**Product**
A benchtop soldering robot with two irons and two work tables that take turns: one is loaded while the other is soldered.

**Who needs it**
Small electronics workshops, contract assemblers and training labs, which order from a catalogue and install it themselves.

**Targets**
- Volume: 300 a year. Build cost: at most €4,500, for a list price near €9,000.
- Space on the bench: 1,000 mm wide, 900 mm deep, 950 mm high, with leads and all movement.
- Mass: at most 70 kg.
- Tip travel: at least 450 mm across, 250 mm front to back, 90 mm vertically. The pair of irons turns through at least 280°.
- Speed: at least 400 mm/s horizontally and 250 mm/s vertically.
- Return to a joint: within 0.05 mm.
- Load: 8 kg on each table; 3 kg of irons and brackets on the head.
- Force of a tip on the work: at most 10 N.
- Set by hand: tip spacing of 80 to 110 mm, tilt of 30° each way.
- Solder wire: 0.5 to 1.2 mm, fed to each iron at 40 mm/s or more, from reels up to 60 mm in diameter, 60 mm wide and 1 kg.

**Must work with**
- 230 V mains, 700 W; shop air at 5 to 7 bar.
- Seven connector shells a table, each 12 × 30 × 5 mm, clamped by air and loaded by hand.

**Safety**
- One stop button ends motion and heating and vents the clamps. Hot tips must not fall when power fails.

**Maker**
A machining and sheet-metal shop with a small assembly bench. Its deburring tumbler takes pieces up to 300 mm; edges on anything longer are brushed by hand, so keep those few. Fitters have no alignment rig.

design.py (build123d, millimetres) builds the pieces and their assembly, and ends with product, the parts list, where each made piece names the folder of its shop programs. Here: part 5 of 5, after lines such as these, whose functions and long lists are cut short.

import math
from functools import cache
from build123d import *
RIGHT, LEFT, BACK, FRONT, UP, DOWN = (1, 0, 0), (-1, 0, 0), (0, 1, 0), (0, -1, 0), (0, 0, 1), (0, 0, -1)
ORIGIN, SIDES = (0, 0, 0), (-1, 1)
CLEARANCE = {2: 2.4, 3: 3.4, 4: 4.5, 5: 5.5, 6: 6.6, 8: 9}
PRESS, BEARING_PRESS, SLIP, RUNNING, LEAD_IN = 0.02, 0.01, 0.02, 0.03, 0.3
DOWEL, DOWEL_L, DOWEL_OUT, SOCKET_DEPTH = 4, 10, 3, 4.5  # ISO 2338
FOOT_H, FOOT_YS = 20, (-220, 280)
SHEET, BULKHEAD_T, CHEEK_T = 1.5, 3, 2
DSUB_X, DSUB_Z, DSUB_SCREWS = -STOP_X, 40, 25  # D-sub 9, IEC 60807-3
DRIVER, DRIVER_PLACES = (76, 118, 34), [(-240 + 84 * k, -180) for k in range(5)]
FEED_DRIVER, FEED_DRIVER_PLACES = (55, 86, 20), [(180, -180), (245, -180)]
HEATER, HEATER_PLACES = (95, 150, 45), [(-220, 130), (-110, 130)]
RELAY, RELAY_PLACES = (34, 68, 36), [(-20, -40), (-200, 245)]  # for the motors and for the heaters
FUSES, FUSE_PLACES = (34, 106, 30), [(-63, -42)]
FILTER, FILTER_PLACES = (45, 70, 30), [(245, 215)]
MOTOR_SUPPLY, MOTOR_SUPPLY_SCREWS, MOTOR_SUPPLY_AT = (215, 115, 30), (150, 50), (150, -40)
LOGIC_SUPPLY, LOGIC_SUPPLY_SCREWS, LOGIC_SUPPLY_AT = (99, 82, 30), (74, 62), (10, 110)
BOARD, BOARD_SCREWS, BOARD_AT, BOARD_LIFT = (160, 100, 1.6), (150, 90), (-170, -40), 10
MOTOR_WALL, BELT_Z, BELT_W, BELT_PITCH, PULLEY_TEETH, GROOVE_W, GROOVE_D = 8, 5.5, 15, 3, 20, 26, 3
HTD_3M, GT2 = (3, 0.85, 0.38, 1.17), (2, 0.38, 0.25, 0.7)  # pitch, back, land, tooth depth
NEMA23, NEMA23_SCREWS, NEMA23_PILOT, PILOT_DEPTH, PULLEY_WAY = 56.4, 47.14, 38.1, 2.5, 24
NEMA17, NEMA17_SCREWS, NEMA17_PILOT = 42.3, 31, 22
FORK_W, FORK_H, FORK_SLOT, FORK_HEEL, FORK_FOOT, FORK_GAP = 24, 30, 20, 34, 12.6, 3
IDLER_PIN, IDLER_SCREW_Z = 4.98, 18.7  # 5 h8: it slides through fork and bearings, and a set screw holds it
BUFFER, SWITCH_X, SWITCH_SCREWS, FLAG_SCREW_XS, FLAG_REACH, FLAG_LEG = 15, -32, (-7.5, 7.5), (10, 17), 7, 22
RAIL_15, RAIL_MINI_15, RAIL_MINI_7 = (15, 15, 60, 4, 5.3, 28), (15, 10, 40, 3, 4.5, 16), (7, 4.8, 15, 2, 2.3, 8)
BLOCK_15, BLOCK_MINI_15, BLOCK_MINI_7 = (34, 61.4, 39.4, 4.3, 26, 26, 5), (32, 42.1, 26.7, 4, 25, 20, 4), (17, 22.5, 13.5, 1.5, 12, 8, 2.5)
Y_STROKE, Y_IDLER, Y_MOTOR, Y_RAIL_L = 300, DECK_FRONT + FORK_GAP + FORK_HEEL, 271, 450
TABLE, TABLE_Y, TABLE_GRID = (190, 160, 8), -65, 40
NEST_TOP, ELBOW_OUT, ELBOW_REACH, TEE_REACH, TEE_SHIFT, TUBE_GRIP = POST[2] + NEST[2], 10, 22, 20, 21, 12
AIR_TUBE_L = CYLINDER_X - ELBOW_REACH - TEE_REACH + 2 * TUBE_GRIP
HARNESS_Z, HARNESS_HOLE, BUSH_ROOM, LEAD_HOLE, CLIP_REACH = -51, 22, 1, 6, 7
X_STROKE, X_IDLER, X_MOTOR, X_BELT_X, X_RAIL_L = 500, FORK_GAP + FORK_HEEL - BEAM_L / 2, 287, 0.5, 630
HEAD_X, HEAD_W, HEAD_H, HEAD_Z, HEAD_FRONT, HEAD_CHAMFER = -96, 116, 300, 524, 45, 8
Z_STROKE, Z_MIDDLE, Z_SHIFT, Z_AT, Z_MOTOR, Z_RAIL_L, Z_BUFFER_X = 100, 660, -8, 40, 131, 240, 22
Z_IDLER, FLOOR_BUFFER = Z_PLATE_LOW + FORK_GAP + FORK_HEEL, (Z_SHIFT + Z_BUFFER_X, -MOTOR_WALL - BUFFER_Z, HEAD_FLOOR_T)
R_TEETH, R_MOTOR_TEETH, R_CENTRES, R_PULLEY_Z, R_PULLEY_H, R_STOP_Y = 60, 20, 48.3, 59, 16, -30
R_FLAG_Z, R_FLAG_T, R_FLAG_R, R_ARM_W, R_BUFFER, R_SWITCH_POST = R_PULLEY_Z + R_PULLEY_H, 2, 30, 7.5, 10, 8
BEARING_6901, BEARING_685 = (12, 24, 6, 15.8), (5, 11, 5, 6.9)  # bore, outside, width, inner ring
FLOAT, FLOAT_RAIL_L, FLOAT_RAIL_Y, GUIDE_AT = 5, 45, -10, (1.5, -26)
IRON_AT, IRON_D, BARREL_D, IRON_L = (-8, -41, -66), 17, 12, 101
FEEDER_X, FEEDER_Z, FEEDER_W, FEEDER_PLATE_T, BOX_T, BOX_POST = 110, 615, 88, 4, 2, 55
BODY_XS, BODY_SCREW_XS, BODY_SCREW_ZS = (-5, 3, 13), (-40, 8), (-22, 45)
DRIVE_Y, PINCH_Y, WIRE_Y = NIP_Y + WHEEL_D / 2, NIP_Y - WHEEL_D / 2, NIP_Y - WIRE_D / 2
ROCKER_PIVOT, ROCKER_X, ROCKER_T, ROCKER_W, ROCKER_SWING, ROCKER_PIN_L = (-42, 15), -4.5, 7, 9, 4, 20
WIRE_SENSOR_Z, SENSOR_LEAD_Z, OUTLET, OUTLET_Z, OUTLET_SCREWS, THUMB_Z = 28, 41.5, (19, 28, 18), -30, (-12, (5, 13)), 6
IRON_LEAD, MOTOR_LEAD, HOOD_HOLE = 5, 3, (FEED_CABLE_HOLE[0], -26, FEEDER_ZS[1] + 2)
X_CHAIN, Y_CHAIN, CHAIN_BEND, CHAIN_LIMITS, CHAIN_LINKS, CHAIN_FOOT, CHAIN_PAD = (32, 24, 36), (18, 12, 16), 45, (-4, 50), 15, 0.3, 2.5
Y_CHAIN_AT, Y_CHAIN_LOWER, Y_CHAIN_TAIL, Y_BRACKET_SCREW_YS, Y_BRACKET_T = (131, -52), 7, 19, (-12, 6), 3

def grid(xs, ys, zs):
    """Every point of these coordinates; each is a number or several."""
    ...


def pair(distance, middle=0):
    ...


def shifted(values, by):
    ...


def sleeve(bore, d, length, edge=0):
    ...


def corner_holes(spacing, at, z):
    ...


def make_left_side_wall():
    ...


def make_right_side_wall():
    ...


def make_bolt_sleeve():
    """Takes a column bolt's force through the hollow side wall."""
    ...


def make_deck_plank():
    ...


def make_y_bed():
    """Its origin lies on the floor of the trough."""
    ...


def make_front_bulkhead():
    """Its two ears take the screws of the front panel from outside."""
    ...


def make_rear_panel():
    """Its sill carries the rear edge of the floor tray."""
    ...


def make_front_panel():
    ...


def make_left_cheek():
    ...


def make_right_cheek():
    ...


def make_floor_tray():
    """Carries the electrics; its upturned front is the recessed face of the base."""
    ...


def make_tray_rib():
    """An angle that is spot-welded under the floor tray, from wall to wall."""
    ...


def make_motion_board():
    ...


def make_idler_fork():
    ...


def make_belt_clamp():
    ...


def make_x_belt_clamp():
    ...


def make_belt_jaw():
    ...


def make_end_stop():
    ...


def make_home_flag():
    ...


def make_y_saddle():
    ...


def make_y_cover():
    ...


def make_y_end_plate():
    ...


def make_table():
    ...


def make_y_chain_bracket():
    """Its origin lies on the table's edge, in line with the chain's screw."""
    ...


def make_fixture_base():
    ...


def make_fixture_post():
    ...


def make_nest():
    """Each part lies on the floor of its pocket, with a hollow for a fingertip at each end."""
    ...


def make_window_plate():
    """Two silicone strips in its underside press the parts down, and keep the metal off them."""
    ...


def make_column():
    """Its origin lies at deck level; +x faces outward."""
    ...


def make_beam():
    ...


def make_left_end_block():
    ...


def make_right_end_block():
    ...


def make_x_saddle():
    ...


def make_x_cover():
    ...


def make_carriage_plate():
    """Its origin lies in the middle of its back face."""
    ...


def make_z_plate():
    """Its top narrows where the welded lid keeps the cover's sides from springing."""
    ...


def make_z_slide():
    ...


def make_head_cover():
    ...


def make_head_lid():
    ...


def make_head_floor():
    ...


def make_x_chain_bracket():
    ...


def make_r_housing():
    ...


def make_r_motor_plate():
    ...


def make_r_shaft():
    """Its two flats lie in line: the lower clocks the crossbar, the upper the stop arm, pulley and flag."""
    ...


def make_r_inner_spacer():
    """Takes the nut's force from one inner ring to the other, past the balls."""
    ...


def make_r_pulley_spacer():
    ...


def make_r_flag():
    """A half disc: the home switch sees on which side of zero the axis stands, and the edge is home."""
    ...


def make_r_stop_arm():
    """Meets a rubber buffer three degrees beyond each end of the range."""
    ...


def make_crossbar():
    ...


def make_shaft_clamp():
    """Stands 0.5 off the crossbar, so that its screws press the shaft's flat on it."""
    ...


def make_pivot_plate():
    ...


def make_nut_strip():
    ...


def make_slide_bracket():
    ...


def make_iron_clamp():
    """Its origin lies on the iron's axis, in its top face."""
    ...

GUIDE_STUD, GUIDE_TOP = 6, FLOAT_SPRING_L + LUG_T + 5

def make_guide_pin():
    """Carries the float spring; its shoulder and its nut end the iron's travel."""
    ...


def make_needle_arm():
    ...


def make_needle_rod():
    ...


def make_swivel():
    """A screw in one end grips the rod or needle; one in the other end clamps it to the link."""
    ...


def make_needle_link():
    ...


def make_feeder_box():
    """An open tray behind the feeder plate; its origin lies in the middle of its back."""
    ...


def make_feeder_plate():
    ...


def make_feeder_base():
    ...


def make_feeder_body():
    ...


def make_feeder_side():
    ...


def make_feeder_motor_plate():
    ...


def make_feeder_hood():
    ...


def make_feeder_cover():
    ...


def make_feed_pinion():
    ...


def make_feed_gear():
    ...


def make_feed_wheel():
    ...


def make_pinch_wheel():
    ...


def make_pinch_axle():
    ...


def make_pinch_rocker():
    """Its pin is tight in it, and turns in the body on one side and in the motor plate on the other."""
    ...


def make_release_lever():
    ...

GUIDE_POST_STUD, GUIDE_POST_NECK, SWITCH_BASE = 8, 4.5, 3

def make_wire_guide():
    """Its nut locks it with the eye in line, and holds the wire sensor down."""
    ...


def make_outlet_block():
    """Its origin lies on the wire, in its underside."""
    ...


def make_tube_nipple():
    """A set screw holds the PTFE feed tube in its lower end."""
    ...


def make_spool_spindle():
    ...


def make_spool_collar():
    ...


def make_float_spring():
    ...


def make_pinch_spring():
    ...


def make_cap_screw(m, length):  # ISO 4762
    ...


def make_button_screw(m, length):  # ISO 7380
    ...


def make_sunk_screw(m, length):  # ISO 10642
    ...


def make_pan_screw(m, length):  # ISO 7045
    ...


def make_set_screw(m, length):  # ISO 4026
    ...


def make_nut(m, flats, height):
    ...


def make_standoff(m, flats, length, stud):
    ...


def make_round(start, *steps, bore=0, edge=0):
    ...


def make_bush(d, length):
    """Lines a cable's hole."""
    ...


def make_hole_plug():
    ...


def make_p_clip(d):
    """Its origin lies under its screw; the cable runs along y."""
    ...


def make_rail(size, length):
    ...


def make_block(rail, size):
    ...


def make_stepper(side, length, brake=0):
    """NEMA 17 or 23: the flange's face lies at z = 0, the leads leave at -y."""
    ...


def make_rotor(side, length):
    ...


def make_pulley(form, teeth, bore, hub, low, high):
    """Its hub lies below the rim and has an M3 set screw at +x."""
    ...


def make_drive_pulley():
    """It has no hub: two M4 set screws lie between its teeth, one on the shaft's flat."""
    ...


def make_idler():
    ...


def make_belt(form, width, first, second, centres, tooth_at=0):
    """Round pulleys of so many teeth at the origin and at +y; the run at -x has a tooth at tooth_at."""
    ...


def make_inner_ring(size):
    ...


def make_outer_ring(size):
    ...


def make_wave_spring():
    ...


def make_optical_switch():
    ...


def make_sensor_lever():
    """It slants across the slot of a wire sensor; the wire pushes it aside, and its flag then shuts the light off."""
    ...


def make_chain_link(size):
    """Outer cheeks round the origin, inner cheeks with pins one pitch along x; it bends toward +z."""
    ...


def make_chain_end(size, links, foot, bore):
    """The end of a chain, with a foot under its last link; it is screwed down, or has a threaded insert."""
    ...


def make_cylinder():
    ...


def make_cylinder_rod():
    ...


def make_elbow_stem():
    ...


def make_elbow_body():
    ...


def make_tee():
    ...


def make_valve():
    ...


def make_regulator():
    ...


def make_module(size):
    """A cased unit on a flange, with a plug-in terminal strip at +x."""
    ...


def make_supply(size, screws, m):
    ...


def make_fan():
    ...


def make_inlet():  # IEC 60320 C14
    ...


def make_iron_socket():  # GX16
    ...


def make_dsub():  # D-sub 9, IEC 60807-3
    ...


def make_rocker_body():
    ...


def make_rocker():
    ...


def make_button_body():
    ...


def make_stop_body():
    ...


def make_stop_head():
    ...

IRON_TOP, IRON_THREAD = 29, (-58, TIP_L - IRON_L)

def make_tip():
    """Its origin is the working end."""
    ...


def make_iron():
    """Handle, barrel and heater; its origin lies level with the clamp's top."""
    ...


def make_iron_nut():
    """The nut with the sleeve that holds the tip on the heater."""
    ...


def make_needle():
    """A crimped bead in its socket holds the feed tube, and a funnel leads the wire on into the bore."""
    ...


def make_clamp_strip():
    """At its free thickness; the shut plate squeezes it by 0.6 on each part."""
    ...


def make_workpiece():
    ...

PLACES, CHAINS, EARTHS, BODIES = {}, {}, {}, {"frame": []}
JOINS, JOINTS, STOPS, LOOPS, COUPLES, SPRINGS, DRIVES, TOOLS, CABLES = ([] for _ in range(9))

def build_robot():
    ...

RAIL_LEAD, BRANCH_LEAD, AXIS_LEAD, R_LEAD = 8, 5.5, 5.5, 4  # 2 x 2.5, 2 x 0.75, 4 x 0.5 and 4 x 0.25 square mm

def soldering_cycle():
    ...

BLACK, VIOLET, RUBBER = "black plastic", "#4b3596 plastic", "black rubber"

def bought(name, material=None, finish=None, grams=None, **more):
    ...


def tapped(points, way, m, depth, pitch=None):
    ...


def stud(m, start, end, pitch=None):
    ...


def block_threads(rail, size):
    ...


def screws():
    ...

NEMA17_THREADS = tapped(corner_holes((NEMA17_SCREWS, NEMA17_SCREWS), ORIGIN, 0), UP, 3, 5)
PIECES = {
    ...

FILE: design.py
    "Cable bush 6x3": bought("nylon cable bush 6 x 3, flanged", "PA6", BLACK, 0.1),
    "Feed motor": bought("NEMA stepper motor 17, 42 x 34, D shaft 5, 0.26 N m, 1.3 A", "laminated steel", "black paint", 170, threads=NEMA17_THREADS),
    "Feed rotor": bought("NEMA stepper motor 17, 42 x 34, D shaft 5, 0.26 N m, 1.3 A", "steel", "ground steel", 50),
    "Wire sensor": bought("slotted optical switch with sprung lever, 5 to 24 V, NPN, trips at 0.6 mm and 0.05 N", "PBT", BLACK, 4),
    "Wire sensor lever": bought("slotted optical switch with sprung lever, 5 to 24 V, NPN, trips at 0.6 mm and 0.05 N", "acetal (POM)", BLACK, 0.03),
    "Nut M3": bought("ISO4032 M3"),
    "Thumb screw": bought("knurled thumb screw M3 x 8, head 8", "stainless steel", "stainless steel", 1.6, threads=stud(3, 0, -8)),
    "Cable bush 10x7": bought("nylon cable bush 10 x 7, flanged", "PA6", BLACK, 0.28),
    "Float rail": bought("profile rail and carriage miniature 7, standard, 45 long, 0.98 kN", "bearing steel", "ground steel", 10),
    "Float block": bought("profile rail and carriage miniature 7, standard, 45 long, 0.98 kN", "bearing steel", "ground steel", 10, threads=block_threads(RAIL_MINI_7, BLOCK_MINI_7)),
    "Lock nut M3": bought("ISO10511 M3"),
    "Iron": bought("robot soldering iron 150 W with heater, sensor and earthed barrel", "stainless steel", "stainless steel", 85, threads=stud(BARREL_D, *IRON_THREAD, 1)),
    "Tip": bought("robot soldering tip 8 x 35, point 1.6, plated with 0.3 of iron, tinned nose, chromed shank", "copper", "#38363a chrome", 10),
    "Iron nut": bought("tip sleeve with nut M12 x 1", "stainless steel", "#77726e stainless steel", 13, threads=tapped([(0, 0, IRON_THREAD[0])], UP, BARREL_D, 10, 1)),
    "Needle": bought("solder feed needle 4 x 49, bore 1.4, with crimp socket for PTFE liner 3 x 2", "stainless steel", "stainless steel", 3),
    "Axis driver": bought("microstepping driver 20 to 50 V, 4.2 A, with ready contact and brake output 24 V 0.5 A", "aluminium", "black paint", 280),
    "Feeder driver": bought("microstepping driver 12 to 36 V, 2.2 A", "aluminium", "black paint", 100),
    "Heater controller": bought("soldering iron controller module 230 V 150 W, 50 to 500 C, with over-temperature cut-out", "aluminium", "aluminium", 750),
    "Stop relay": bought("power relay 2 NO 25 A, coil 24 V DC, flange mount", "PBT", BLACK, 90),
    "Fuse block": bought("fused distribution block 32 V 30 A with return bar, seven blade fuses of 5 A", "PBT", BLACK, 110),
    "Mains filter": bought("mains filter 250 V 6 A", "steel", "zinc steel", 110),
    "Motor supply": bought("enclosed power supply 24 V 250 W, 10.4 A, 215 x 115 x 30", "aluminium", "aluminium", 760, threads=tapped(corner_holes(MOTOR_SUPPLY_SCREWS, ORIGIN, 0), DOWN, 4, 5.5)),
    "Logic supply": bought("enclosed power supply 24 V 50 W, 2.2 A, 99 x 82 x 30", "aluminium", "aluminium", 230, threads=tapped(corner_holes(LOGIC_SUPPLY_SCREWS, ORIGIN, 0), DOWN, 3, 5.5)),
    "Valve": bought("pneumatic solenoid valve 5/2, 24 V DC 3 W, with push-in fittings", "aluminium", "aluminium", 140),
    "Dump valve": bought("pneumatic solenoid valve 3/2, 24 V DC 3 W, closed and venting at rest, with push-in inlet and twin outlet", "aluminium", "aluminium", 140),
    "Board post": bought("hexagon standoff M3 x 10, threaded through", "brass", "brass", 1.6, threads=tapped([ORIGIN], DOWN, 3, BOARD_LIFT)),
    "Rocker body": bought("KCD4 rocker switch with red lamp, 2-pole, 16 A 250 V, snap-in", "PA6", BLACK, 11.2),
    "Rocker": bought("KCD4 rocker switch with red lamp, 2-pole, 16 A 250 V, snap-in", "PC", "#9a1f1c plastic", 3.8),
    "Pendant socket": bought("D-sub 9 socket, solder cups, riveted nuts M3", "steel", "#34345e plastic", 7, threads=tapped(grid(pair(DSUB_SCREWS), 0, 1), UP, 3, 4)),
    "Jack screw": bought("D-sub jack screw M3 x 5", "brass", "chrome", 1, threads=stud(3, 0, -5)),
    "Foot": bought("rubber foot with stud 30 x 20, M8 x 16, 40 kg", "rubber", RUBBER, 30, threads=stud(8, 0, 16)),
    "Button body": bought("stainless push button, 19 mm hole, flat head, 1 NO, 5 A", "stainless steel", "chrome", 21.6, threads=stud(19, 0, -16, 1)),
    "Button": bought("stainless push button, 19 mm hole, flat head, 1 NO, 5 A", "stainless steel", "stainless steel", 3.6),
    "Button nut": bought("panel nut M19 x 1", "brass", "chrome", 4.2, threads=tapped([ORIGIN], DOWN, 19, 3, 1)),
    "Stop body": bought("emergency stop button 22 mm, low 30 mm head, twist release, 2 NC", "PA6", BLACK, 30, threads=stud(22, 0, -16, 1)),
    "Stop head": bought("emergency stop button 22 mm, low 30 mm head, twist release, 2 NC", "PC", "#d0201c plastic", 8),
    "Stop nut": bought("panel nut M22 x 1", "PA6", BLACK, 3, threads=tapped([ORIGIN], DOWN, 22, 5, 1)),
}
PIECES["Guide pin"]["threads"] = stud(3, 0, -GUIDE_STUD) + stud(3, GUIDE_TOP, GUIDE_TOP - 6)
PIECES["Wire guide"]["threads"] = stud(3, GUIDE_POST_NECK - 1, -GUIDE_POST_STUD)
PIECES["Iron clamp"]["threads"] = tapped([(GUIDE_AT[0] - IRON_AT[0], GUIDE_AT[1] - IRON_AT[1], 0)], UP, 3, 7.5)
PIECES["Feeder body"]["threads"] = tapped(grid(BODY_XS[2], WIRE_Y, shifted(SWITCH_SCREWS, WIRE_SENSOR_Z)), RIGHT, 3, 7.5)

if __name__ == "__main__":
    order = build_robot()
    front_bulkhead = make_front_bulkhead()
    y_bed = make_y_bed()
    idler_fork = make_idler_fork()
    belt_clamp_piece = make_belt_clamp()
    belt_jaw = make_belt_jaw()
    y_saddle = make_y_saddle()
    home_flag = make_home_flag()
    end_stop_piece = make_end_stop()
    deck_plank = make_deck_plank()
    left_side_wall = make_left_side_wall()
    right_side_wall = make_right_side_wall()
    column = make_column()
    bolt_sleeve = make_bolt_sleeve()
    rear_panel = make_rear_panel()
    y_cover = make_y_cover()
    y_end_plate = make_y_end_plate()
    table = make_table()
    y_chain_bracket = make_y_chain_bracket()
    fixture_base = make_fixture_base()
    fixture_post = make_fixture_post()
    nest = make_nest()
    window_plate = make_window_plate()
    beam = make_beam()
    x_belt_clamp = make_x_belt_clamp()
    x_saddle = make_x_saddle()
    right_end_block = make_right_end_block()
    left_end_block = make_left_end_block()
    x_cover = make_x_cover()
    carriage_plate = make_carriage_plate()
    z_plate = make_z_plate()
    x_chain_bracket = make_x_chain_bracket()
    z_slide = make_z_slide()
    r_housing = make_r_housing()
    r_inner_spacer = make_r_inner_spacer()
    r_motor_plate = make_r_motor_plate()
    r_shaft = make_r_shaft()
    r_pulley_spacer = make_r_pulley_spacer()
    r_stop_arm = make_r_stop_arm()
    r_flag = make_r_flag()
    head_floor = make_head_floor()
    head_cover = make_head_cover()
    head_lid = make_head_lid()
    feeder_box = make_feeder_box()
    feeder_body = make_feeder_body()
    feed_wheel = make_feed_wheel()
    feed_gear = make_feed_gear()
    pinch_rocker = make_pinch_rocker()
    pinch_axle = make_pinch_axle()
    release_lever = make_release_lever()
    pinch_spring = make_pinch_spring()
    pinch_wheel = make_pinch_wheel()
    feeder_motor_plate = make_feeder_motor_plate()
    feed_pinion = make_feed_pinion()
    wire_guide = make_wire_guide()
    outlet_block = make_outlet_block()
    tube_nipple = make_tube_nipple()
    feeder_plate = make_feeder_plate()
    feeder_base = make_feeder_base()
    feeder_side = make_feeder_side()
    feeder_hood = make_feeder_hood()
    feeder_cover = make_feeder_cover()
    spool_spindle = make_spool_spindle()
    spool_collar = make_spool_collar()
    crossbar = make_crossbar()
    shaft_clamp = make_shaft_clamp()
    slide_bracket = make_slide_bracket()
    pivot_plate = make_pivot_plate()
    iron_clamp = make_iron_clamp()
    guide_pin = make_guide_pin()
    float_spring = make_float_spring()
    needle_arm = make_needle_arm()
    needle_rod = make_needle_rod()
    needle_link = make_needle_link()
    swivel = make_swivel()
    nut_strip = make_nut_strip()
    floor_tray = make_floor_tray()
    tray_rib = make_tray_rib()
    motion_board = make_motion_board()
    front_panel = make_front_panel()
    left_cheek = make_left_cheek()
    right_cheek = make_right_cheek()
    earth_tag = sleeve(4.3, 9, 0.8)
    toothed_washer = sleeve(4.3, 8, 0.5)
    nut_m4 = make_nut(4, 7, 3.2)
    cable_bush_6x8 = make_bush(6, 8)
    dowel = sleeve(0, DOWEL, DOWEL_L, LEAD_IN)
    y_rail = make_rail(RAIL_15, Y_RAIL_L)
    y_block = make_block(RAIL_15, BLOCK_15)
    optical_switch_piece = make_optical_switch()
    axis_motor = make_stepper(NEMA23, 56)
    axis_rotor = make_rotor(NEMA23, 56)
    drive_pulley = make_drive_pulley()
    idler = make_idler()
    small_bearing_inner_ring = make_inner_ring(BEARING_685)
    small_bearing_outer_ring = make_outer_ring(BEARING_685)
    idler_spacer = sleeve(5.1, 6.9, 9)
    idler_shim = sleeve(5.1, 6.9, 0.5)
    idler_pin = sleeve(0, IDLER_PIN, FORK_H, LEAD_IN)
    y_belt = make_belt(HTD_3M, BELT_W, PULLEY_TEETH, PULLEY_TEETH, Y_MOTOR - Y_IDLER, TABLE_Y - Y_IDLER)
    hole_plug_piece = make_hole_plug()
    washer_m8 = sleeve(8.4, 16, 1.6)
    lock_nut_m8 = make_nut(8, 13, 9.2)
    cable_bush_22x36 = make_bush(HARNESS_HOLE, 36)
    mains_inlet = make_inlet()
    fan = make_fan()
    lock_nut_m4 = make_nut(4, 7, 5)
    iron_socket = make_iron_socket()
    socket_nut = make_nut(16, 19, 3)
    iron_plug = make_round(-2, (12, 7), (18, 16), (15, 34), (10, 42), edge=0.5)
    grommet = make_round(-BULKHEAD_T - 1.5, (17.6, -BULKHEAD_T), (16, 0), (20, 1.5), bore=12)
    regulator = make_regulator()
    y_chain_fixed_end = make_chain_end(Y_CHAIN, Y_CHAIN_TAIL, CHAIN_FOOT, CLEARANCE[3])
    y_chain_link = make_chain_link(Y_CHAIN)
    y_chain_moving_end = make_chain_end(Y_CHAIN, 1, CHAIN_PAD, 3)
    cylinder = make_cylinder()
    cylinder_rod = make_cylinder_rod()
    elbow_collet = sleeve(4, 12, 3, 0.5)
    elbow_stem = make_elbow_stem()
    elbow_body = make_elbow_body()
    clamp_strip = make_clamp_strip()
    workpiece = make_workpiece()
    tee = make_tee()
    tee_collet = sleeve(4, 12, 3, 0.5)
    short_air_tube = sleeve(2.5, 4, AIR_TUBE_L - TEE_SHIFT)
    long_air_tube = sleeve(2.5, 4, AIR_TUBE_L + TEE_SHIFT)
    middle_air_tube = sleeve(2.5, 4, AIR_TUBE_L)
    cable_bush_5x28 = make_bush(5, 28)
    cable_bush_22x12 = make_bush(HARNESS_HOLE, 12)
    x_rail = make_rail(RAIL_MINI_15, X_RAIL_L)
    x_block = make_block(RAIL_MINI_15, BLOCK_MINI_15)
    x_belt = make_belt(HTD_3M, BELT_W, PULLEY_TEETH, PULLEY_TEETH, X_MOTOR - X_IDLER, -HEAD_X - X_IDLER)
    buffer = make_round(-8, (4, 0), (BUFFER, BUFFER), edge=0.5)
    x_chain_fixed_end = make_chain_end(X_CHAIN, 1, CHAIN_FOOT, CLEARANCE[3])
    x_chain_link = make_chain_link(X_CHAIN)
    x_chain_moving_end = make_chain_end(X_CHAIN, 1, CHAIN_PAD, 3)
    iron_lead_clip = make_p_clip(IRON_LEAD)
    motor_lead_clip = make_p_clip(MOTOR_LEAD)
    r_lead_clip = make_p_clip(2 * R_LEAD)
    cable_bush_12x10 = make_bush(12, 10)
    z_rail = make_rail(RAIL_15, Z_RAIL_L)
    z_block = make_block(RAIL_15, BLOCK_15)
    z_motor = make_stepper(NEMA23, 56, 34)
    z_rotor = make_rotor(NEMA23, 56)
    z_belt = make_belt(HTD_3M, BELT_W, PULLEY_TEETH, PULLEY_TEETH, Z_MOTOR - Z_IDLER, Z_AT - Z_IDLER)
    r_bearing_inner_ring = make_inner_ring(BEARING_6901)
    r_bearing_outer_ring = make_outer_ring(BEARING_6901)
    r_wave_spring = make_wave_spring()
    r_buffer = make_round(-6, (4, 0), (R_BUFFER, R_BUFFER), edge=0.5)
    r_pulley = make_pulley(GT2, R_TEETH, 12, 22, 7, R_PULLEY_H)
    r_nut = make_nut(12, 18, 6)
    r_motor = make_stepper(NEMA17, 40)
    r_rotor = make_rotor(NEMA17, 40)
    r_motor_pulley = make_pulley(GT2, R_MOTOR_TEETH, 5, 14, 7, R_PULLEY_H)
    r_belt = make_belt(GT2, 6, R_TEETH, R_MOTOR_TEETH, R_CENTRES)
    switch_post = make_standoff(3, 5.5, R_SWITCH_POST, 6)
    box_post = make_standoff(4, 7, BOX_POST, 8)
    rocker_pin = sleeve(0, DOWEL, ROCKER_PIN_L, LEAD_IN)
    wheel_washer = sleeve(3.2, 7, 0.5)
    cable_bush_6x3 = make_bush(6, 3)
    feed_motor = make_stepper(NEMA17, 34)
    feed_rotor = make_rotor(NEMA17, 34)
    wire_sensor = make_optical_switch()
    wire_sensor_lever = make_sensor_lever()
    nut_m3 = make_nut(3, 5.5, 2.4)
    thumb_screw = make_round(-8, (3, 0), (8, 3), edge=LEAD_IN)
    cable_bush_10x7 = make_bush(10, 7)
    float_rail = make_rail(RAIL_MINI_7, FLOAT_RAIL_L)
    float_block = make_block(RAIL_MINI_7, BLOCK_MINI_7)
    lock_nut_m3 = make_nut(3, 5.5, 4)
    iron = make_iron()
    tip = make_tip()
    iron_nut = make_iron_nut()
    needle = make_needle()
    axis_driver = make_module(DRIVER)
    feeder_driver = make_module(FEED_DRIVER)
    heater_controller = make_module(HEATER)
    stop_relay = make_module(RELAY)
    fuse_block = make_module(FUSES)
    mains_filter = make_module(FILTER)
    motor_supply = make_supply(MOTOR_SUPPLY, MOTOR_SUPPLY_SCREWS, 4)
    logic_supply = make_supply(LOGIC_SUPPLY, LOGIC_SUPPLY_SCREWS, 3)
    valve = make_valve()
    dump_valve = make_valve()
    board_post = make_nut(3, 5.5, BOARD_LIFT)

    rocker_body = make_rocker_body()
    rocker = make_rocker()
    pendant_socket = make_dsub()
    jack_screw = make_standoff(3, 5, 4.5, 5)
    foot = make_round(-FOOT_H, (30, 0), (8, 16), edge=1)
    button_body = make_button_body()
    button = make_round(-2, (14.5, 2.3), edge=0.5)
    button_nut = make_nut(19, 22, 3)
    stop_body = make_stop_body()
    stop_head = make_stop_head()
    stop_nut = make_nut(22, 26, 5)
    button_screw_m3x6 = make_button_screw(3, 6)
    button_screw_m3x8 = make_button_screw(3, 8)
    button_screw_m3x10 = make_button_screw(3, 10)
    button_screw_m3x25 = make_button_screw(3, 25)
    button_screw_m4x6 = make_button_screw(4, 6)
    button_screw_m4x8 = make_button_screw(4, 8)
    button_screw_m4x10 = make_button_screw(4, 10)
    button_screw_m4x12 = make_button_screw(4, 12)
    button_screw_m4x35 = make_button_screw(4, 35)
    button_screw_m5x16 = make_button_screw(5, 16)
    cap_screw_m2x6 = make_cap_screw(2, 6)
    cap_screw_m2x12 = make_cap_screw(2, 12)
    cap_screw_m3x5 = make_cap_screw(3, 5)
    cap_screw_m3x6 = make_cap_screw(3, 6)
    cap_screw_m3x8 = make_cap_screw(3, 8)
    cap_screw_m3x10 = make_cap_screw(3, 10)
    cap_screw_m3x12 = make_cap_screw(3, 12)
    cap_screw_m3x16 = make_cap_screw(3, 16)
    cap_screw_m3x20 = make_cap_screw(3, 20)
    cap_screw_m4x8 = make_cap_screw(4, 8)
    cap_screw_m4x10 = make_cap_screw(4, 10)
    cap_screw_m4x12 = make_cap_screw(4, 12)
    cap_screw_m4x16 = make_cap_screw(4, 16)
    cap_screw_m4x20 = make_cap_screw(4, 20)
    cap_screw_m4x35 = make_cap_screw(4, 35)
    cap_screw_m4x40 = make_cap_screw(4, 40)
    cap_screw_m4x45 = make_cap_screw(4, 45)
    cap_screw_m5x10 = make_cap_screw(5, 10)
    cap_screw_m5x12 = make_cap_screw(5, 12)
    cap_screw_m5x35 = make_cap_screw(5, 35)
    cap_screw_m6x16 = make_cap_screw(6, 16)
    cap_screw_m8x50 = make_cap_screw(8, 50)
    cap_screw_m8x100 = make_cap_screw(8, 100)
    pan_screw_m2x5 = make_pan_screw(2, 5)
    set_screw_m3x4 = make_set_screw(3, 4)
    set_screw_m3x5 = make_set_screw(3, 5)
    set_screw_m4x4 = make_set_screw(4, 4)
    set_screw_m5x5 = make_set_screw(5, 5)
    sunk_screw_m3x6 = make_sunk_screw(3, 6)
    sunk_screw_m3x8 = make_sunk_screw(3, 8)
    sunk_screw_m3x10 = make_sunk_screw(3, 10)
    sunk_screw_m3x12 = make_sunk_screw(3, 12)
    sunk_screw_m3x20 = make_sunk_screw(3, 20)
    sunk_screw_m4x10 = make_sunk_screw(4, 10)
    assembly = Compound(children=[
        *[place * front_bulkhead for place in PLACES["Front bulkhead"]],  # Front bulkhead
        *[place * y_bed for place in PLACES["Y bed"]],  # Y bed
        *[place * idler_fork for place in PLACES["Idler fork"]],  # Idler fork
        *[place * belt_clamp_piece for place in PLACES["Belt clamp"]],  # Belt clamp
        *[place * belt_jaw for place in PLACES["Belt jaw"]],  # Belt jaw
        *[place * y_saddle for place in PLACES["Y saddle"]],  # Y saddle
        *[place * home_flag for place in PLACES["Home flag"]],  # Home flag
        *[place * end_stop_piece for place in PLACES["End stop"]],  # End stop
        *[place * deck_plank for place in PLACES["Deck plank"]],  # Deck plank
        *[place * left_side_wall for place in PLACES["Left side wall"]],  # Left side wall
        *[place * right_side_wall for place in PLACES["Right side wall"]],  # Right side wall
        *[place * column for place in PLACES["Column"]],  # Column
        *[place * bolt_sleeve for place in PLACES["Bolt sleeve"]],  # Bolt sleeve
        *[place * rear_panel for place in PLACES["Rear panel"]],  # Rear panel
        *[place * y_cover for place in PLACES["Y cover"]],  # Y cover
        *[place * y_end_plate for place in PLACES["Y end plate"]],  # Y end plate
        *[place * table for place in PLACES["Table"]],  # Table
        *[place * y_chain_bracket for place in PLACES["Y chain bracket"]],  # Y chain bracket
        *[place * fixture_base for place in PLACES["Fixture base"]],  # Fixture base
        *[place * fixture_post for place in PLACES["Fixture post"]],  # Fixture post
        *[place * nest for place in PLACES["Nest"]],  # Nest
        *[place * window_plate for place in PLACES["Window plate"]],  # Window plate
        *[place * beam for place in PLACES["Beam"]],  # Beam
        *[place * x_belt_clamp for place in PLACES["X belt clamp"]],  # X belt clamp
        *[place * x_saddle for place in PLACES["X saddle"]],  # X saddle
        *[place * right_end_block for place in PLACES["Right end block"]],  # Right end block
        *[place * left_end_block for place in PLACES["Left end block"]],  # Left end block
        *[place * x_cover for place in PLACES["X cover"]],  # X cover
        *[place * carriage_plate for place in PLACES["Carriage plate"]],  # Carriage plate
        *[place * z_plate for place in PLACES["Z plate"]],  # Z plate
        *[place * x_chain_bracket for place in PLACES["X chain bracket"]],  # X chain bracket
        *[place * z_slide for place in PLACES["Z slide"]],  # Z slide
        *[place * r_housing for place in PLACES["R housing"]],  # R housing
        *[place * r_inner_spacer for place in PLACES["R inner spacer"]],  # R inner spacer
        *[place * r_motor_plate for place in PLACES["R motor plate"]],  # R motor plate
        *[place * r_shaft for place in PLACES["R shaft"]],  # R shaft
        *[place * r_pulley_spacer for place in PLACES["R pulley spacer"]],  # R pulley spacer
        *[place * r_stop_arm for place in PLACES["R stop arm"]],  # R stop arm
        *[place * r_flag for place in PLACES["R flag"]],  # R flag
        *[place * head_floor for place in PLACES["Head floor"]],  # Head floor
        *[place * head_cover for place in PLACES["Head cover"]],  # Head cover
        *[place * head_lid for place in PLACES["Head lid"]],  # Head lid
        *[place * feeder_box for place in PLACES["Feeder box"]],  # Feeder box
        *[place * feeder_body for place in PLACES["Feeder body"]],  # Feeder body
        *[place * feed_wheel for place in PLACES["Feed wheel"]],  # Feed wheel
        *[place * feed_gear for place in PLACES["Feed gear"]],  # Feed gear
        *[place * pinch_rocker for place in PLACES["Pinch rocker"]],  # Pinch rocker
        *[place * pinch_axle for place in PLACES["Pinch axle"]],  # Pinch axle
        *[place * release_lever for place in PLACES["Release lever"]],  # Release lever
        *[place * pinch_spring for place in PLACES["Pinch spring"]],  # Pinch spring
        *[place * pinch_wheel for place in PLACES["Pinch wheel"]],  # Pinch wheel
        *[place * feeder_motor_plate for place in PLACES["Feeder motor plate"]],  # Feeder motor plate
        *[place * feed_pinion for place in PLACES["Feed pinion"]],  # Feed pinion
        *[place * wire_guide for place in PLACES["Wire guide"]],  # Wire guide
        *[place * outlet_block for place in PLACES["Outlet block"]],  # Outlet block
        *[place * tube_nipple for place in PLACES["Tube nipple"]],  # Tube nipple
        *[place * feeder_plate for place in PLACES["Feeder plate"]],  # Feeder plate
        *[place * feeder_base for place in PLACES["Feeder base"]],  # Feeder base
        *[place * feeder_side for place in PLACES["Feeder side"]],  # Feeder side
        *[place * feeder_hood for place in PLACES["Feeder hood"]],  # Feeder hood
        *[place * feeder_cover for place in PLACES["Feeder cover"]],  # Feeder cover
        *[place * spool_spindle for place in PLACES["Spool spindle"]],  # Spool spindle
        *[place * spool_collar for place in PLACES["Spool collar"]],  # Spool collar
        *[place * crossbar for place in PLACES["Crossbar"]],  # Crossbar
        *[place * shaft_clamp for place in PLACES["Shaft clamp"]],  # Shaft clamp
        *[place * slide_bracket for place in PLACES["Slide bracket"]],  # Slide bracket
        *[place * pivot_plate for place in PLACES["Pivot plate"]],  # Pivot plate
        *[place * iron_clamp for place in PLACES["Iron clamp"]],  # Iron clamp
        *[place * guide_pin for place in PLACES["Guide pin"]],  # Guide pin
        *[place * float_spring for place in PLACES["Float spring"]],  # Float spring
        *[place * needle_arm for place in PLACES["Needle arm"]],  # Needle arm
        *[place * needle_rod for place in PLACES["Needle rod"]],  # Needle rod
        *[place * needle_link for place in PLACES["Needle link"]],  # Needle link
        *[place * swivel for place in PLACES["Swivel"]],  # Swivel
        *[place * nut_strip for place in PLACES["Nut strip"]],  # Nut strip
        *[place * floor_tray for place in PLACES["Floor tray"]],  # Floor tray
        *[place * tray_rib for place in PLACES["Tray rib"]],  # Tray rib
        *[place * motion_board for place in PLACES["Motion board"]],  # Motion board
        *[place * front_panel for place in PLACES["Front panel"]],  # Front panel
        *[place * left_cheek for place in PLACES["Left cheek"]],  # Left cheek
        *[place * right_cheek for place in PLACES["Right cheek"]],  # Right cheek
        *[place * earth_tag for place in PLACES["Earth tag"]],  # Earth tag
        *[place * toothed_washer for place in PLACES["Toothed washer"]],  # Toothed washer
        *[place * nut_m4 for place in PLACES["Nut M4"]],  # Nut M4
        *[place * cable_bush_6x8 for place in PLACES["Cable bush 6x8"]],  # Cable bush 6x8
        *[place * dowel for place in PLACES["Dowel"]],  # Dowel
        *[place * y_rail for place in PLACES["Y rail"]],  # Y rail
        *[place * y_block for place in PLACES["Y block"]],  # Y block
        *[place * optical_switch_piece for place in PLACES["Optical switch"]],  # Optical switch
        *[place * axis_motor for place in PLACES["Axis motor"]],  # Axis motor
        *[place * axis_rotor for place in PLACES["Axis rotor"]],  # Axis rotor
        *[place * drive_pulley for place in PLACES["Drive pulley"]],  # Drive pulley
        *[place * idler for place in PLACES["Idler"]],  # Idler
        *[place * small_bearing_inner_ring for place in PLACES["Small bearing inner ring"]],  # Small bearing inner ring
        *[place * small_bearing_outer_ring for place in PLACES["Small bearing outer ring"]],  # Small bearing outer ring
        *[place * idler_spacer for place in PLACES["Idler spacer"]],  # Idler spacer
        *[place * idler_shim for place in PLACES["Idler shim"]],  # Idler shim
        *[place * idler_pin for place in PLACES["Idler pin"]],  # Idler pin
        *[place * y_belt for place in PLACES["Y belt"]],  # Y belt
        *[place * hole_plug_piece for place in PLACES["Hole plug"]],  # Hole plug
        *[place * washer_m8 for place in PLACES["Washer M8"]],  # Washer M8
        *[place * lock_nut_m8 for place in PLACES["Lock nut M8"]],  # Lock nut M8
        *[place * cable_bush_22x36 for place in PLACES["Cable bush 22x36"]],  # Cable bush 22x36
        *[place * mains_inlet for place in PLACES["Mains inlet"]],  # Mains inlet
        *[place * fan for place in PLACES["Fan"]],  # Fan
        *[place * lock_nut_m4 for place in PLACES["Lock nut M4"]],  # Lock nut M4
        *[place * iron_socket for place in PLACES["Iron socket"]],  # Iron socket
        *[place * socket_nut for place in PLACES["Socket nut"]],  # Socket nut
        *[place * iron_plug for place in PLACES["Iron plug"]],  # Iron plug
        *[place * grommet for place in PLACES["Grommet"]],  # Grommet
        *[place * regulator for place in PLACES["Regulator"]],  # Regulator
        *[place * y_chain_fixed_end for place in PLACES["Y chain fixed end"]],  # Y chain fixed end
        *[place * y_chain_link for place in PLACES["Y chain link"]],  # Y chain link
        *[place * y_chain_moving_end for place in PLACES["Y chain moving end"]],  # Y chain moving end
        *[place * cylinder for place in PLACES["Cylinder"]],  # Cylinder
        *[place * cylinder_rod for place in PLACES["Cylinder rod"]],  # Cylinder rod
        *[place * elbow_collet for place in PLACES["Elbow collet"]],  # Elbow collet
        *[place * elbow_stem for place in PLACES["Elbow stem"]],  # Elbow stem
        *[place * elbow_body for place in PLACES["Elbow body"]],  # Elbow body
        *[place * clamp_strip for place in PLACES["Clamp strip"]],  # Clamp strip
        *[place * workpiece for place in PLACES["Workpiece"]],  # Workpiece
        *[place * tee for place in PLACES["Tee"]],  # Tee
        *[place * tee_collet for place in PLACES["Tee collet"]],  # Tee collet
        *[place * short_air_tube for place in PLACES["Short air tube"]],  # Short air tube
        *[place * long_air_tube for place in PLACES["Long air tube"]],  # Long air tube
        *[place * middle_air_tube for place in PLACES["Middle air tube"]],  # Middle air tube
        *[place * cable_bush_5x28 for place in PLACES["Cable bush 5x28"]],  # Cable bush 5x28
        *[place * cable_bush_22x12 for place in PLACES["Cable bush 22x12"]],  # Cable bush 22x12
        *[place * x_rail for place in PLACES["X rail"]],  # X rail
        *[place * x_block for place in PLACES["X block"]],  # X block
        *[place * x_belt for place in PLACES["X belt"]],  # X belt
        *[place * buffer for place in PLACES["Buffer"]],  # Buffer
        *[place * x_chain_fixed_end for place in PLACES["X chain fixed end"]],  # X chain fixed end
        *[place * x_chain_link for place in PLACES["X chain link"]],  # X chain link
        *[place * x_chain_moving_end for place in PLACES["X chain moving end"]],  # X chain moving end
        *[place * iron_lead_clip for place in PLACES["Iron lead clip"]],  # Iron lead clip
        *[place * motor_lead_clip for place in PLACES["Motor lead clip"]],  # Motor lead clip
        *[place * r_lead_clip for place in PLACES["R lead clip"]],  # R lead clip
        *[place * cable_bush_12x10 for place in PLACES["Cable bush 12x10"]],  # Cable bush 12x10
        *[place * z_rail for place in PLACES["Z rail"]],  # Z rail
        *[place * z_block for place in PLACES["Z block"]],  # Z block
        *[place * z_motor for place in PLACES["Z motor"]],  # Z motor
        *[place * z_rotor for place in PLACES["Z rotor"]],  # Z rotor
        *[place * z_belt for place in PLACES["Z belt"]],  # Z belt
        *[place * r_bearing_inner_ring for place in PLACES["R bearing inner ring"]],  # R bearing inner ring
        *[place * r_bearing_outer_ring for place in PLACES["R bearing outer ring"]],  # R bearing outer ring
        *[place * r_wave_spring for place in PLACES["R wave spring"]],  # R wave spring
        *[place * r_buffer for place in PLACES["R buffer"]],  # R buffer
        *[place * r_pulley for place in PLACES["R pulley"]],  # R pulley
        *[place * r_nut for place in PLACES["R nut"]],  # R nut
        *[place * r_motor for place in PLACES["R motor"]],  # R motor
        *[place * r_rotor for place in PLACES["R rotor"]],  # R rotor
        *[place * r_motor_pulley for place in PLACES["R motor pulley"]],  # R motor pulley
        *[place * r_belt for place in PLACES["R belt"]],  # R belt
        *[place * switch_post for place in PLACES["Switch post"]],  # Switch post
        *[place * box_post for place in PLACES["Box post"]],  # Box post
        *[place * rocker_pin for place in PLACES["Rocker pin"]],  # Rocker pin
        *[place * wheel_washer for place in PLACES["Wheel washer"]],  # Wheel washer
        *[place * cable_bush_6x3 for place in PLACES["Cable bush 6x3"]],  # Cable bush 6x3
        *[place * feed_motor for place in PLACES["Feed motor"]],  # Feed motor
        *[place * feed_rotor for place in PLACES["Feed rotor"]],  # Feed rotor
        *[place * wire_sensor for place in PLACES["Wire sensor"]],  # Wire sensor
        *[place * wire_sensor_lever for place in PLACES["Wire sensor lever"]],  # Wire sensor lever
        *[place * nut_m3 for place in PLACES["Nut M3"]],  # Nut M3
        *[place * thumb_screw for place in PLACES["Thumb screw"]],  # Thumb screw
        *[place * cable_bush_10x7 for place in PLACES["Cable bush 10x7"]],  # Cable bush 10x7
        *[place * float_rail for place in PLACES["Float rail"]],  # Float rail
        *[place * float_block for place in PLACES["Float block"]],  # Float block
        *[place * lock_nut_m3 for place in PLACES["Lock nut M3"]],  # Lock nut M3
        *[place * iron for place in PLACES["Iron"]],  # Iron
        *[place * tip for place in PLACES["Tip"]],  # Tip
        *[place * iron_nut for place in PLACES["Iron nut"]],  # Iron nut
        *[place * needle for place in PLACES["Needle"]],  # Needle
        *[place * axis_driver for place in PLACES["Axis driver"]],  # Axis driver
        *[place * feeder_driver for place in PLACES["Feeder driver"]],  # Feeder driver
        *[place * heater_controller for place in PLACES["Heater controller"]],  # Heater controller
        *[place * stop_relay for place in PLACES["Stop relay"]],  # Stop relay
        *[place * fuse_block for place in PLACES["Fuse block"]],  # Fuse block
        *[place * mains_filter for place in PLACES["Mains filter"]],  # Mains filter
        *[place * motor_supply for place in PLACES["Motor supply"]],  # Motor supply
        *[place * logic_supply for place in PLACES["Logic supply"]],  # Logic supply
        *[place * valve for place in PLACES["Valve"]],  # Valve
        *[place * dump_valve for place in PLACES["Dump valve"]],  # Dump valve
        *[place * board_post for place in PLACES["Board post"]],  # Board post
        *[place * rocker_body for place in PLACES["Rocker body"]],  # Rocker body
        *[place * rocker for place in PLACES["Rocker"]],  # Rocker
        *[place * pendant_socket for place in PLACES["Pendant socket"]],  # Pendant socket
        *[place * jack_screw for place in PLACES["Jack screw"]],  # Jack screw
        *[place * foot for place in PLACES["Foot"]],  # Foot
        *[place * button_body for place in PLACES["Button body"]],  # Button body
        *[place * button for place in PLACES["Button"]],  # Button
        *[place * button_nut for place in PLACES["Button nut"]],  # Button nut
        *[place * stop_body for place in PLACES["Stop body"]],  # Stop body
        *[place * stop_head for place in PLACES["Stop head"]],  # Stop head
        *[place * stop_nut for place in PLACES["Stop nut"]],  # Stop nut
        *[place * button_screw_m3x6 for place in PLACES["Button screw M3x6"]],  # Button screw M3x6
        *[place * button_screw_m3x8 for place in PLACES["Button screw M3x8"]],  # Button screw M3x8
        *[place * button_screw_m3x10 for place in PLACES["Button screw M3x10"]],  # Button screw M3x10
        *[place * button_screw_m3x25 for place in PLACES["Button screw M3x25"]],  # Button screw M3x25
        *[place * button_screw_m4x6 for place in PLACES["Button screw M4x6"]],  # Button screw M4x6
        *[place * button_screw_m4x8 for place in PLACES["Button screw M4x8"]],  # Button screw M4x8
        *[place * button_screw_m4x10 for place in PLACES["Button screw M4x10"]],  # Button screw M4x10
        *[place * button_screw_m4x12 for place in PLACES["Button screw M4x12"]],  # Button screw M4x12
        *[place * button_screw_m4x35 for place in PLACES["Button screw M4x35"]],  # Button screw M4x35
        *[place * button_screw_m5x16 for place in PLACES["Button screw M5x16"]],  # Button screw M5x16
        *[place * cap_screw_m2x6 for place in PLACES["Cap screw M2x6"]],  # Cap screw M2x6
        *[place * cap_screw_m2x12 for place in PLACES["Cap screw M2x12"]],  # Cap screw M2x12
        *[place * cap_screw_m3x5 for place in PLACES["Cap screw M3x5"]],  # Cap screw M3x5
        *[place * cap_screw_m3x6 for place in PLACES["Cap screw M3x6"]],  # Cap screw M3x6
        *[place * cap_screw_m3x8 for place in PLACES["Cap screw M3x8"]],  # Cap screw M3x8
        *[place * cap_screw_m3x10 for place in PLACES["Cap screw M3x10"]],  # Cap screw M3x10
        *[place * cap_screw_m3x12 for place in PLACES["Cap screw M3x12"]],  # Cap screw M3x12
        *[place * cap_screw_m3x16 for place in PLACES["Cap screw M3x16"]],  # Cap screw M3x16
        *[place * cap_screw_m3x20 for place in PLACES["Cap screw M3x20"]],  # Cap screw M3x20
        *[place * cap_screw_m4x8 for place in PLACES["Cap screw M4x8"]],  # Cap screw M4x8
        *[place * cap_screw_m4x10 for place in PLACES["Cap screw M4x10"]],  # Cap screw M4x10
        *[place * cap_screw_m4x12 for place in PLACES["Cap screw M4x12"]],  # Cap screw M4x12
        *[place * cap_screw_m4x16 for place in PLACES["Cap screw M4x16"]],  # Cap screw M4x16
        *[place * cap_screw_m4x20 for place in PLACES["Cap screw M4x20"]],  # Cap screw M4x20
        *[place * cap_screw_m4x35 for place in PLACES["Cap screw M4x35"]],  # Cap screw M4x35
        *[place * cap_screw_m4x40 for place in PLACES["Cap screw M4x40"]],  # Cap screw M4x40
        *[place * cap_screw_m4x45 for place in PLACES["Cap screw M4x45"]],  # Cap screw M4x45
        *[place * cap_screw_m5x10 for place in PLACES["Cap screw M5x10"]],  # Cap screw M5x10
        *[place * cap_screw_m5x12 for place in PLACES["Cap screw M5x12"]],  # Cap screw M5x12
        *[place * cap_screw_m5x35 for place in PLACES["Cap screw M5x35"]],  # Cap screw M5x35
        *[place * cap_screw_m6x16 for place in PLACES["Cap screw M6x16"]],  # Cap screw M6x16
        *[place * cap_screw_m8x50 for place in PLACES["Cap screw M8x50"]],  # Cap screw M8x50
        *[place * cap_screw_m8x100 for place in PLACES["Cap screw M8x100"]],  # Cap screw M8x100
        *[place * pan_screw_m2x5 for place in PLACES["Pan screw M2x5"]],  # Pan screw M2x5
        *[place * set_screw_m3x4 for place in PLACES["Set screw M3x4"]],  # Set screw M3x4
        *[place * set_screw_m3x5 for place in PLACES["Set screw M3x5"]],  # Set screw M3x5
        *[place * set_screw_m4x4 for place in PLACES["Set screw M4x4"]],  # Set screw M4x4
        *[place * set_screw_m5x5 for place in PLACES["Set screw M5x5"]],  # Set screw M5x5
        *[place * sunk_screw_m3x6 for place in PLACES["Sunk screw M3x6"]],  # Sunk screw M3x6
        *[place * sunk_screw_m3x8 for place in PLACES["Sunk screw M3x8"]],  # Sunk screw M3x8
        *[place * sunk_screw_m3x10 for place in PLACES["Sunk screw M3x10"]],  # Sunk screw M3x10
        *[place * sunk_screw_m3x12 for place in PLACES["Sunk screw M3x12"]],  # Sunk screw M3x12
        *[place * sunk_screw_m3x20 for place in PLACES["Sunk screw M3x20"]],  # Sunk screw M3x20
        *[place * sunk_screw_m4x10 for place in PLACES["Sunk screw M4x10"]],  # Sunk screw M4x10
    ])
    product = {
        "name": "Desktop soldering robot with two irons and two tables",
        "yearly": 300,
        "pieces": {**PIECES, **screws()},
        "bodies": BODIES,
        "joins": JOINS,
        "joints": JOINTS,
        "stops": STOPS,
        "loops": LOOPS,
        "couples": COUPLES,
        "springs": SPRINGS,
        "drives": DRIVES,
        "tools": TOOLS,
        # Mains, 230 V 2.84 A: inlet with a T 5 A fuse, filter, then the motion rocker to both supplies, and the heating rocker through the second stop relay to both heater controllers
        # Earth: from the inlet to a stud of its own on the tray; from a second stud to rear panel, front panel and bulkhead, whose screws sit on bare metal and bond the frame;
        # from a third to the filter, both supplies and both heater controllers, and on from these through the GX16 sockets to the irons' barrels and tips
        # Motor rail, 24 V 10.4 A: motor supply, first stop relay, fuse block, then by a 5 A fuse each to five axis drivers (4.2 A peak each) and two feeder drivers (2.2 A)
        # Logic rail, 24 V 2.2 A: logic supply to the fan (0.1 A) and the motion board, and from it to three valves (0.13 A each) and two relay coils (0.08 A each)
        # 5 V 1 A on the board: 21 driver inputs of 14 mA, seven switches of 20 mA, the pendant (0.2 A, by a fuse of its own) and the 3.3 V rail, 0.7 A in all
        # Y1, Y2 motors (2.8 A): axis drivers 1 and 2, by leads under the deck. X motor (2.8 A): driver 3, up the right column and along the beam
        # Z motor (2.8 A), R motor (1.7 A), feeder motors (1.3 A): drivers 4 and 5 and the feeder drivers, by the head harness through column, beam and X chain
        # Z brake (0.3 A): the brake output of driver 4, by the head harness; it sets whenever that driver trips, is disabled or loses the motor rail
        # The ready contacts of the five axis drivers lie in series on a board input. The steppers run open loop: there are no encoders
        # Home switches Y1, Y2 and X: board inputs, by their own leads; Z, R and both wire sensors: board inputs, by the head harness
        # Irons, 150 W each: heater controllers, GX16 sockets at the rear, hanging leads; the board sets their temperature over RS-485
        # Four buttons and the pendant socket: board inputs and serial port; the board closes a clamp only while the outermost two buttons are held
        # Air: regulator, dump valve, then a 5/2 valve for each clamp. At rest the dump valve shuts the supply off and vents both clamps
        # Stop button: its first contact feeds both relays and all three valves, so it cuts motors and heaters, sets the brake and vents the clamps; its second goes to a board input
        "cables": CABLES,
        "order": order,
        "show": soldering_cycle(),
        "carries": [{"on": ["Table-1"], "newtons": 80}, {"on": ["Table-2"], "newtons": 80}, {"on": ["Crossbar-1"], "newtons": 30}],
        "spec": {"grams": 62000, "volts": 230, "watts": 700},
    }
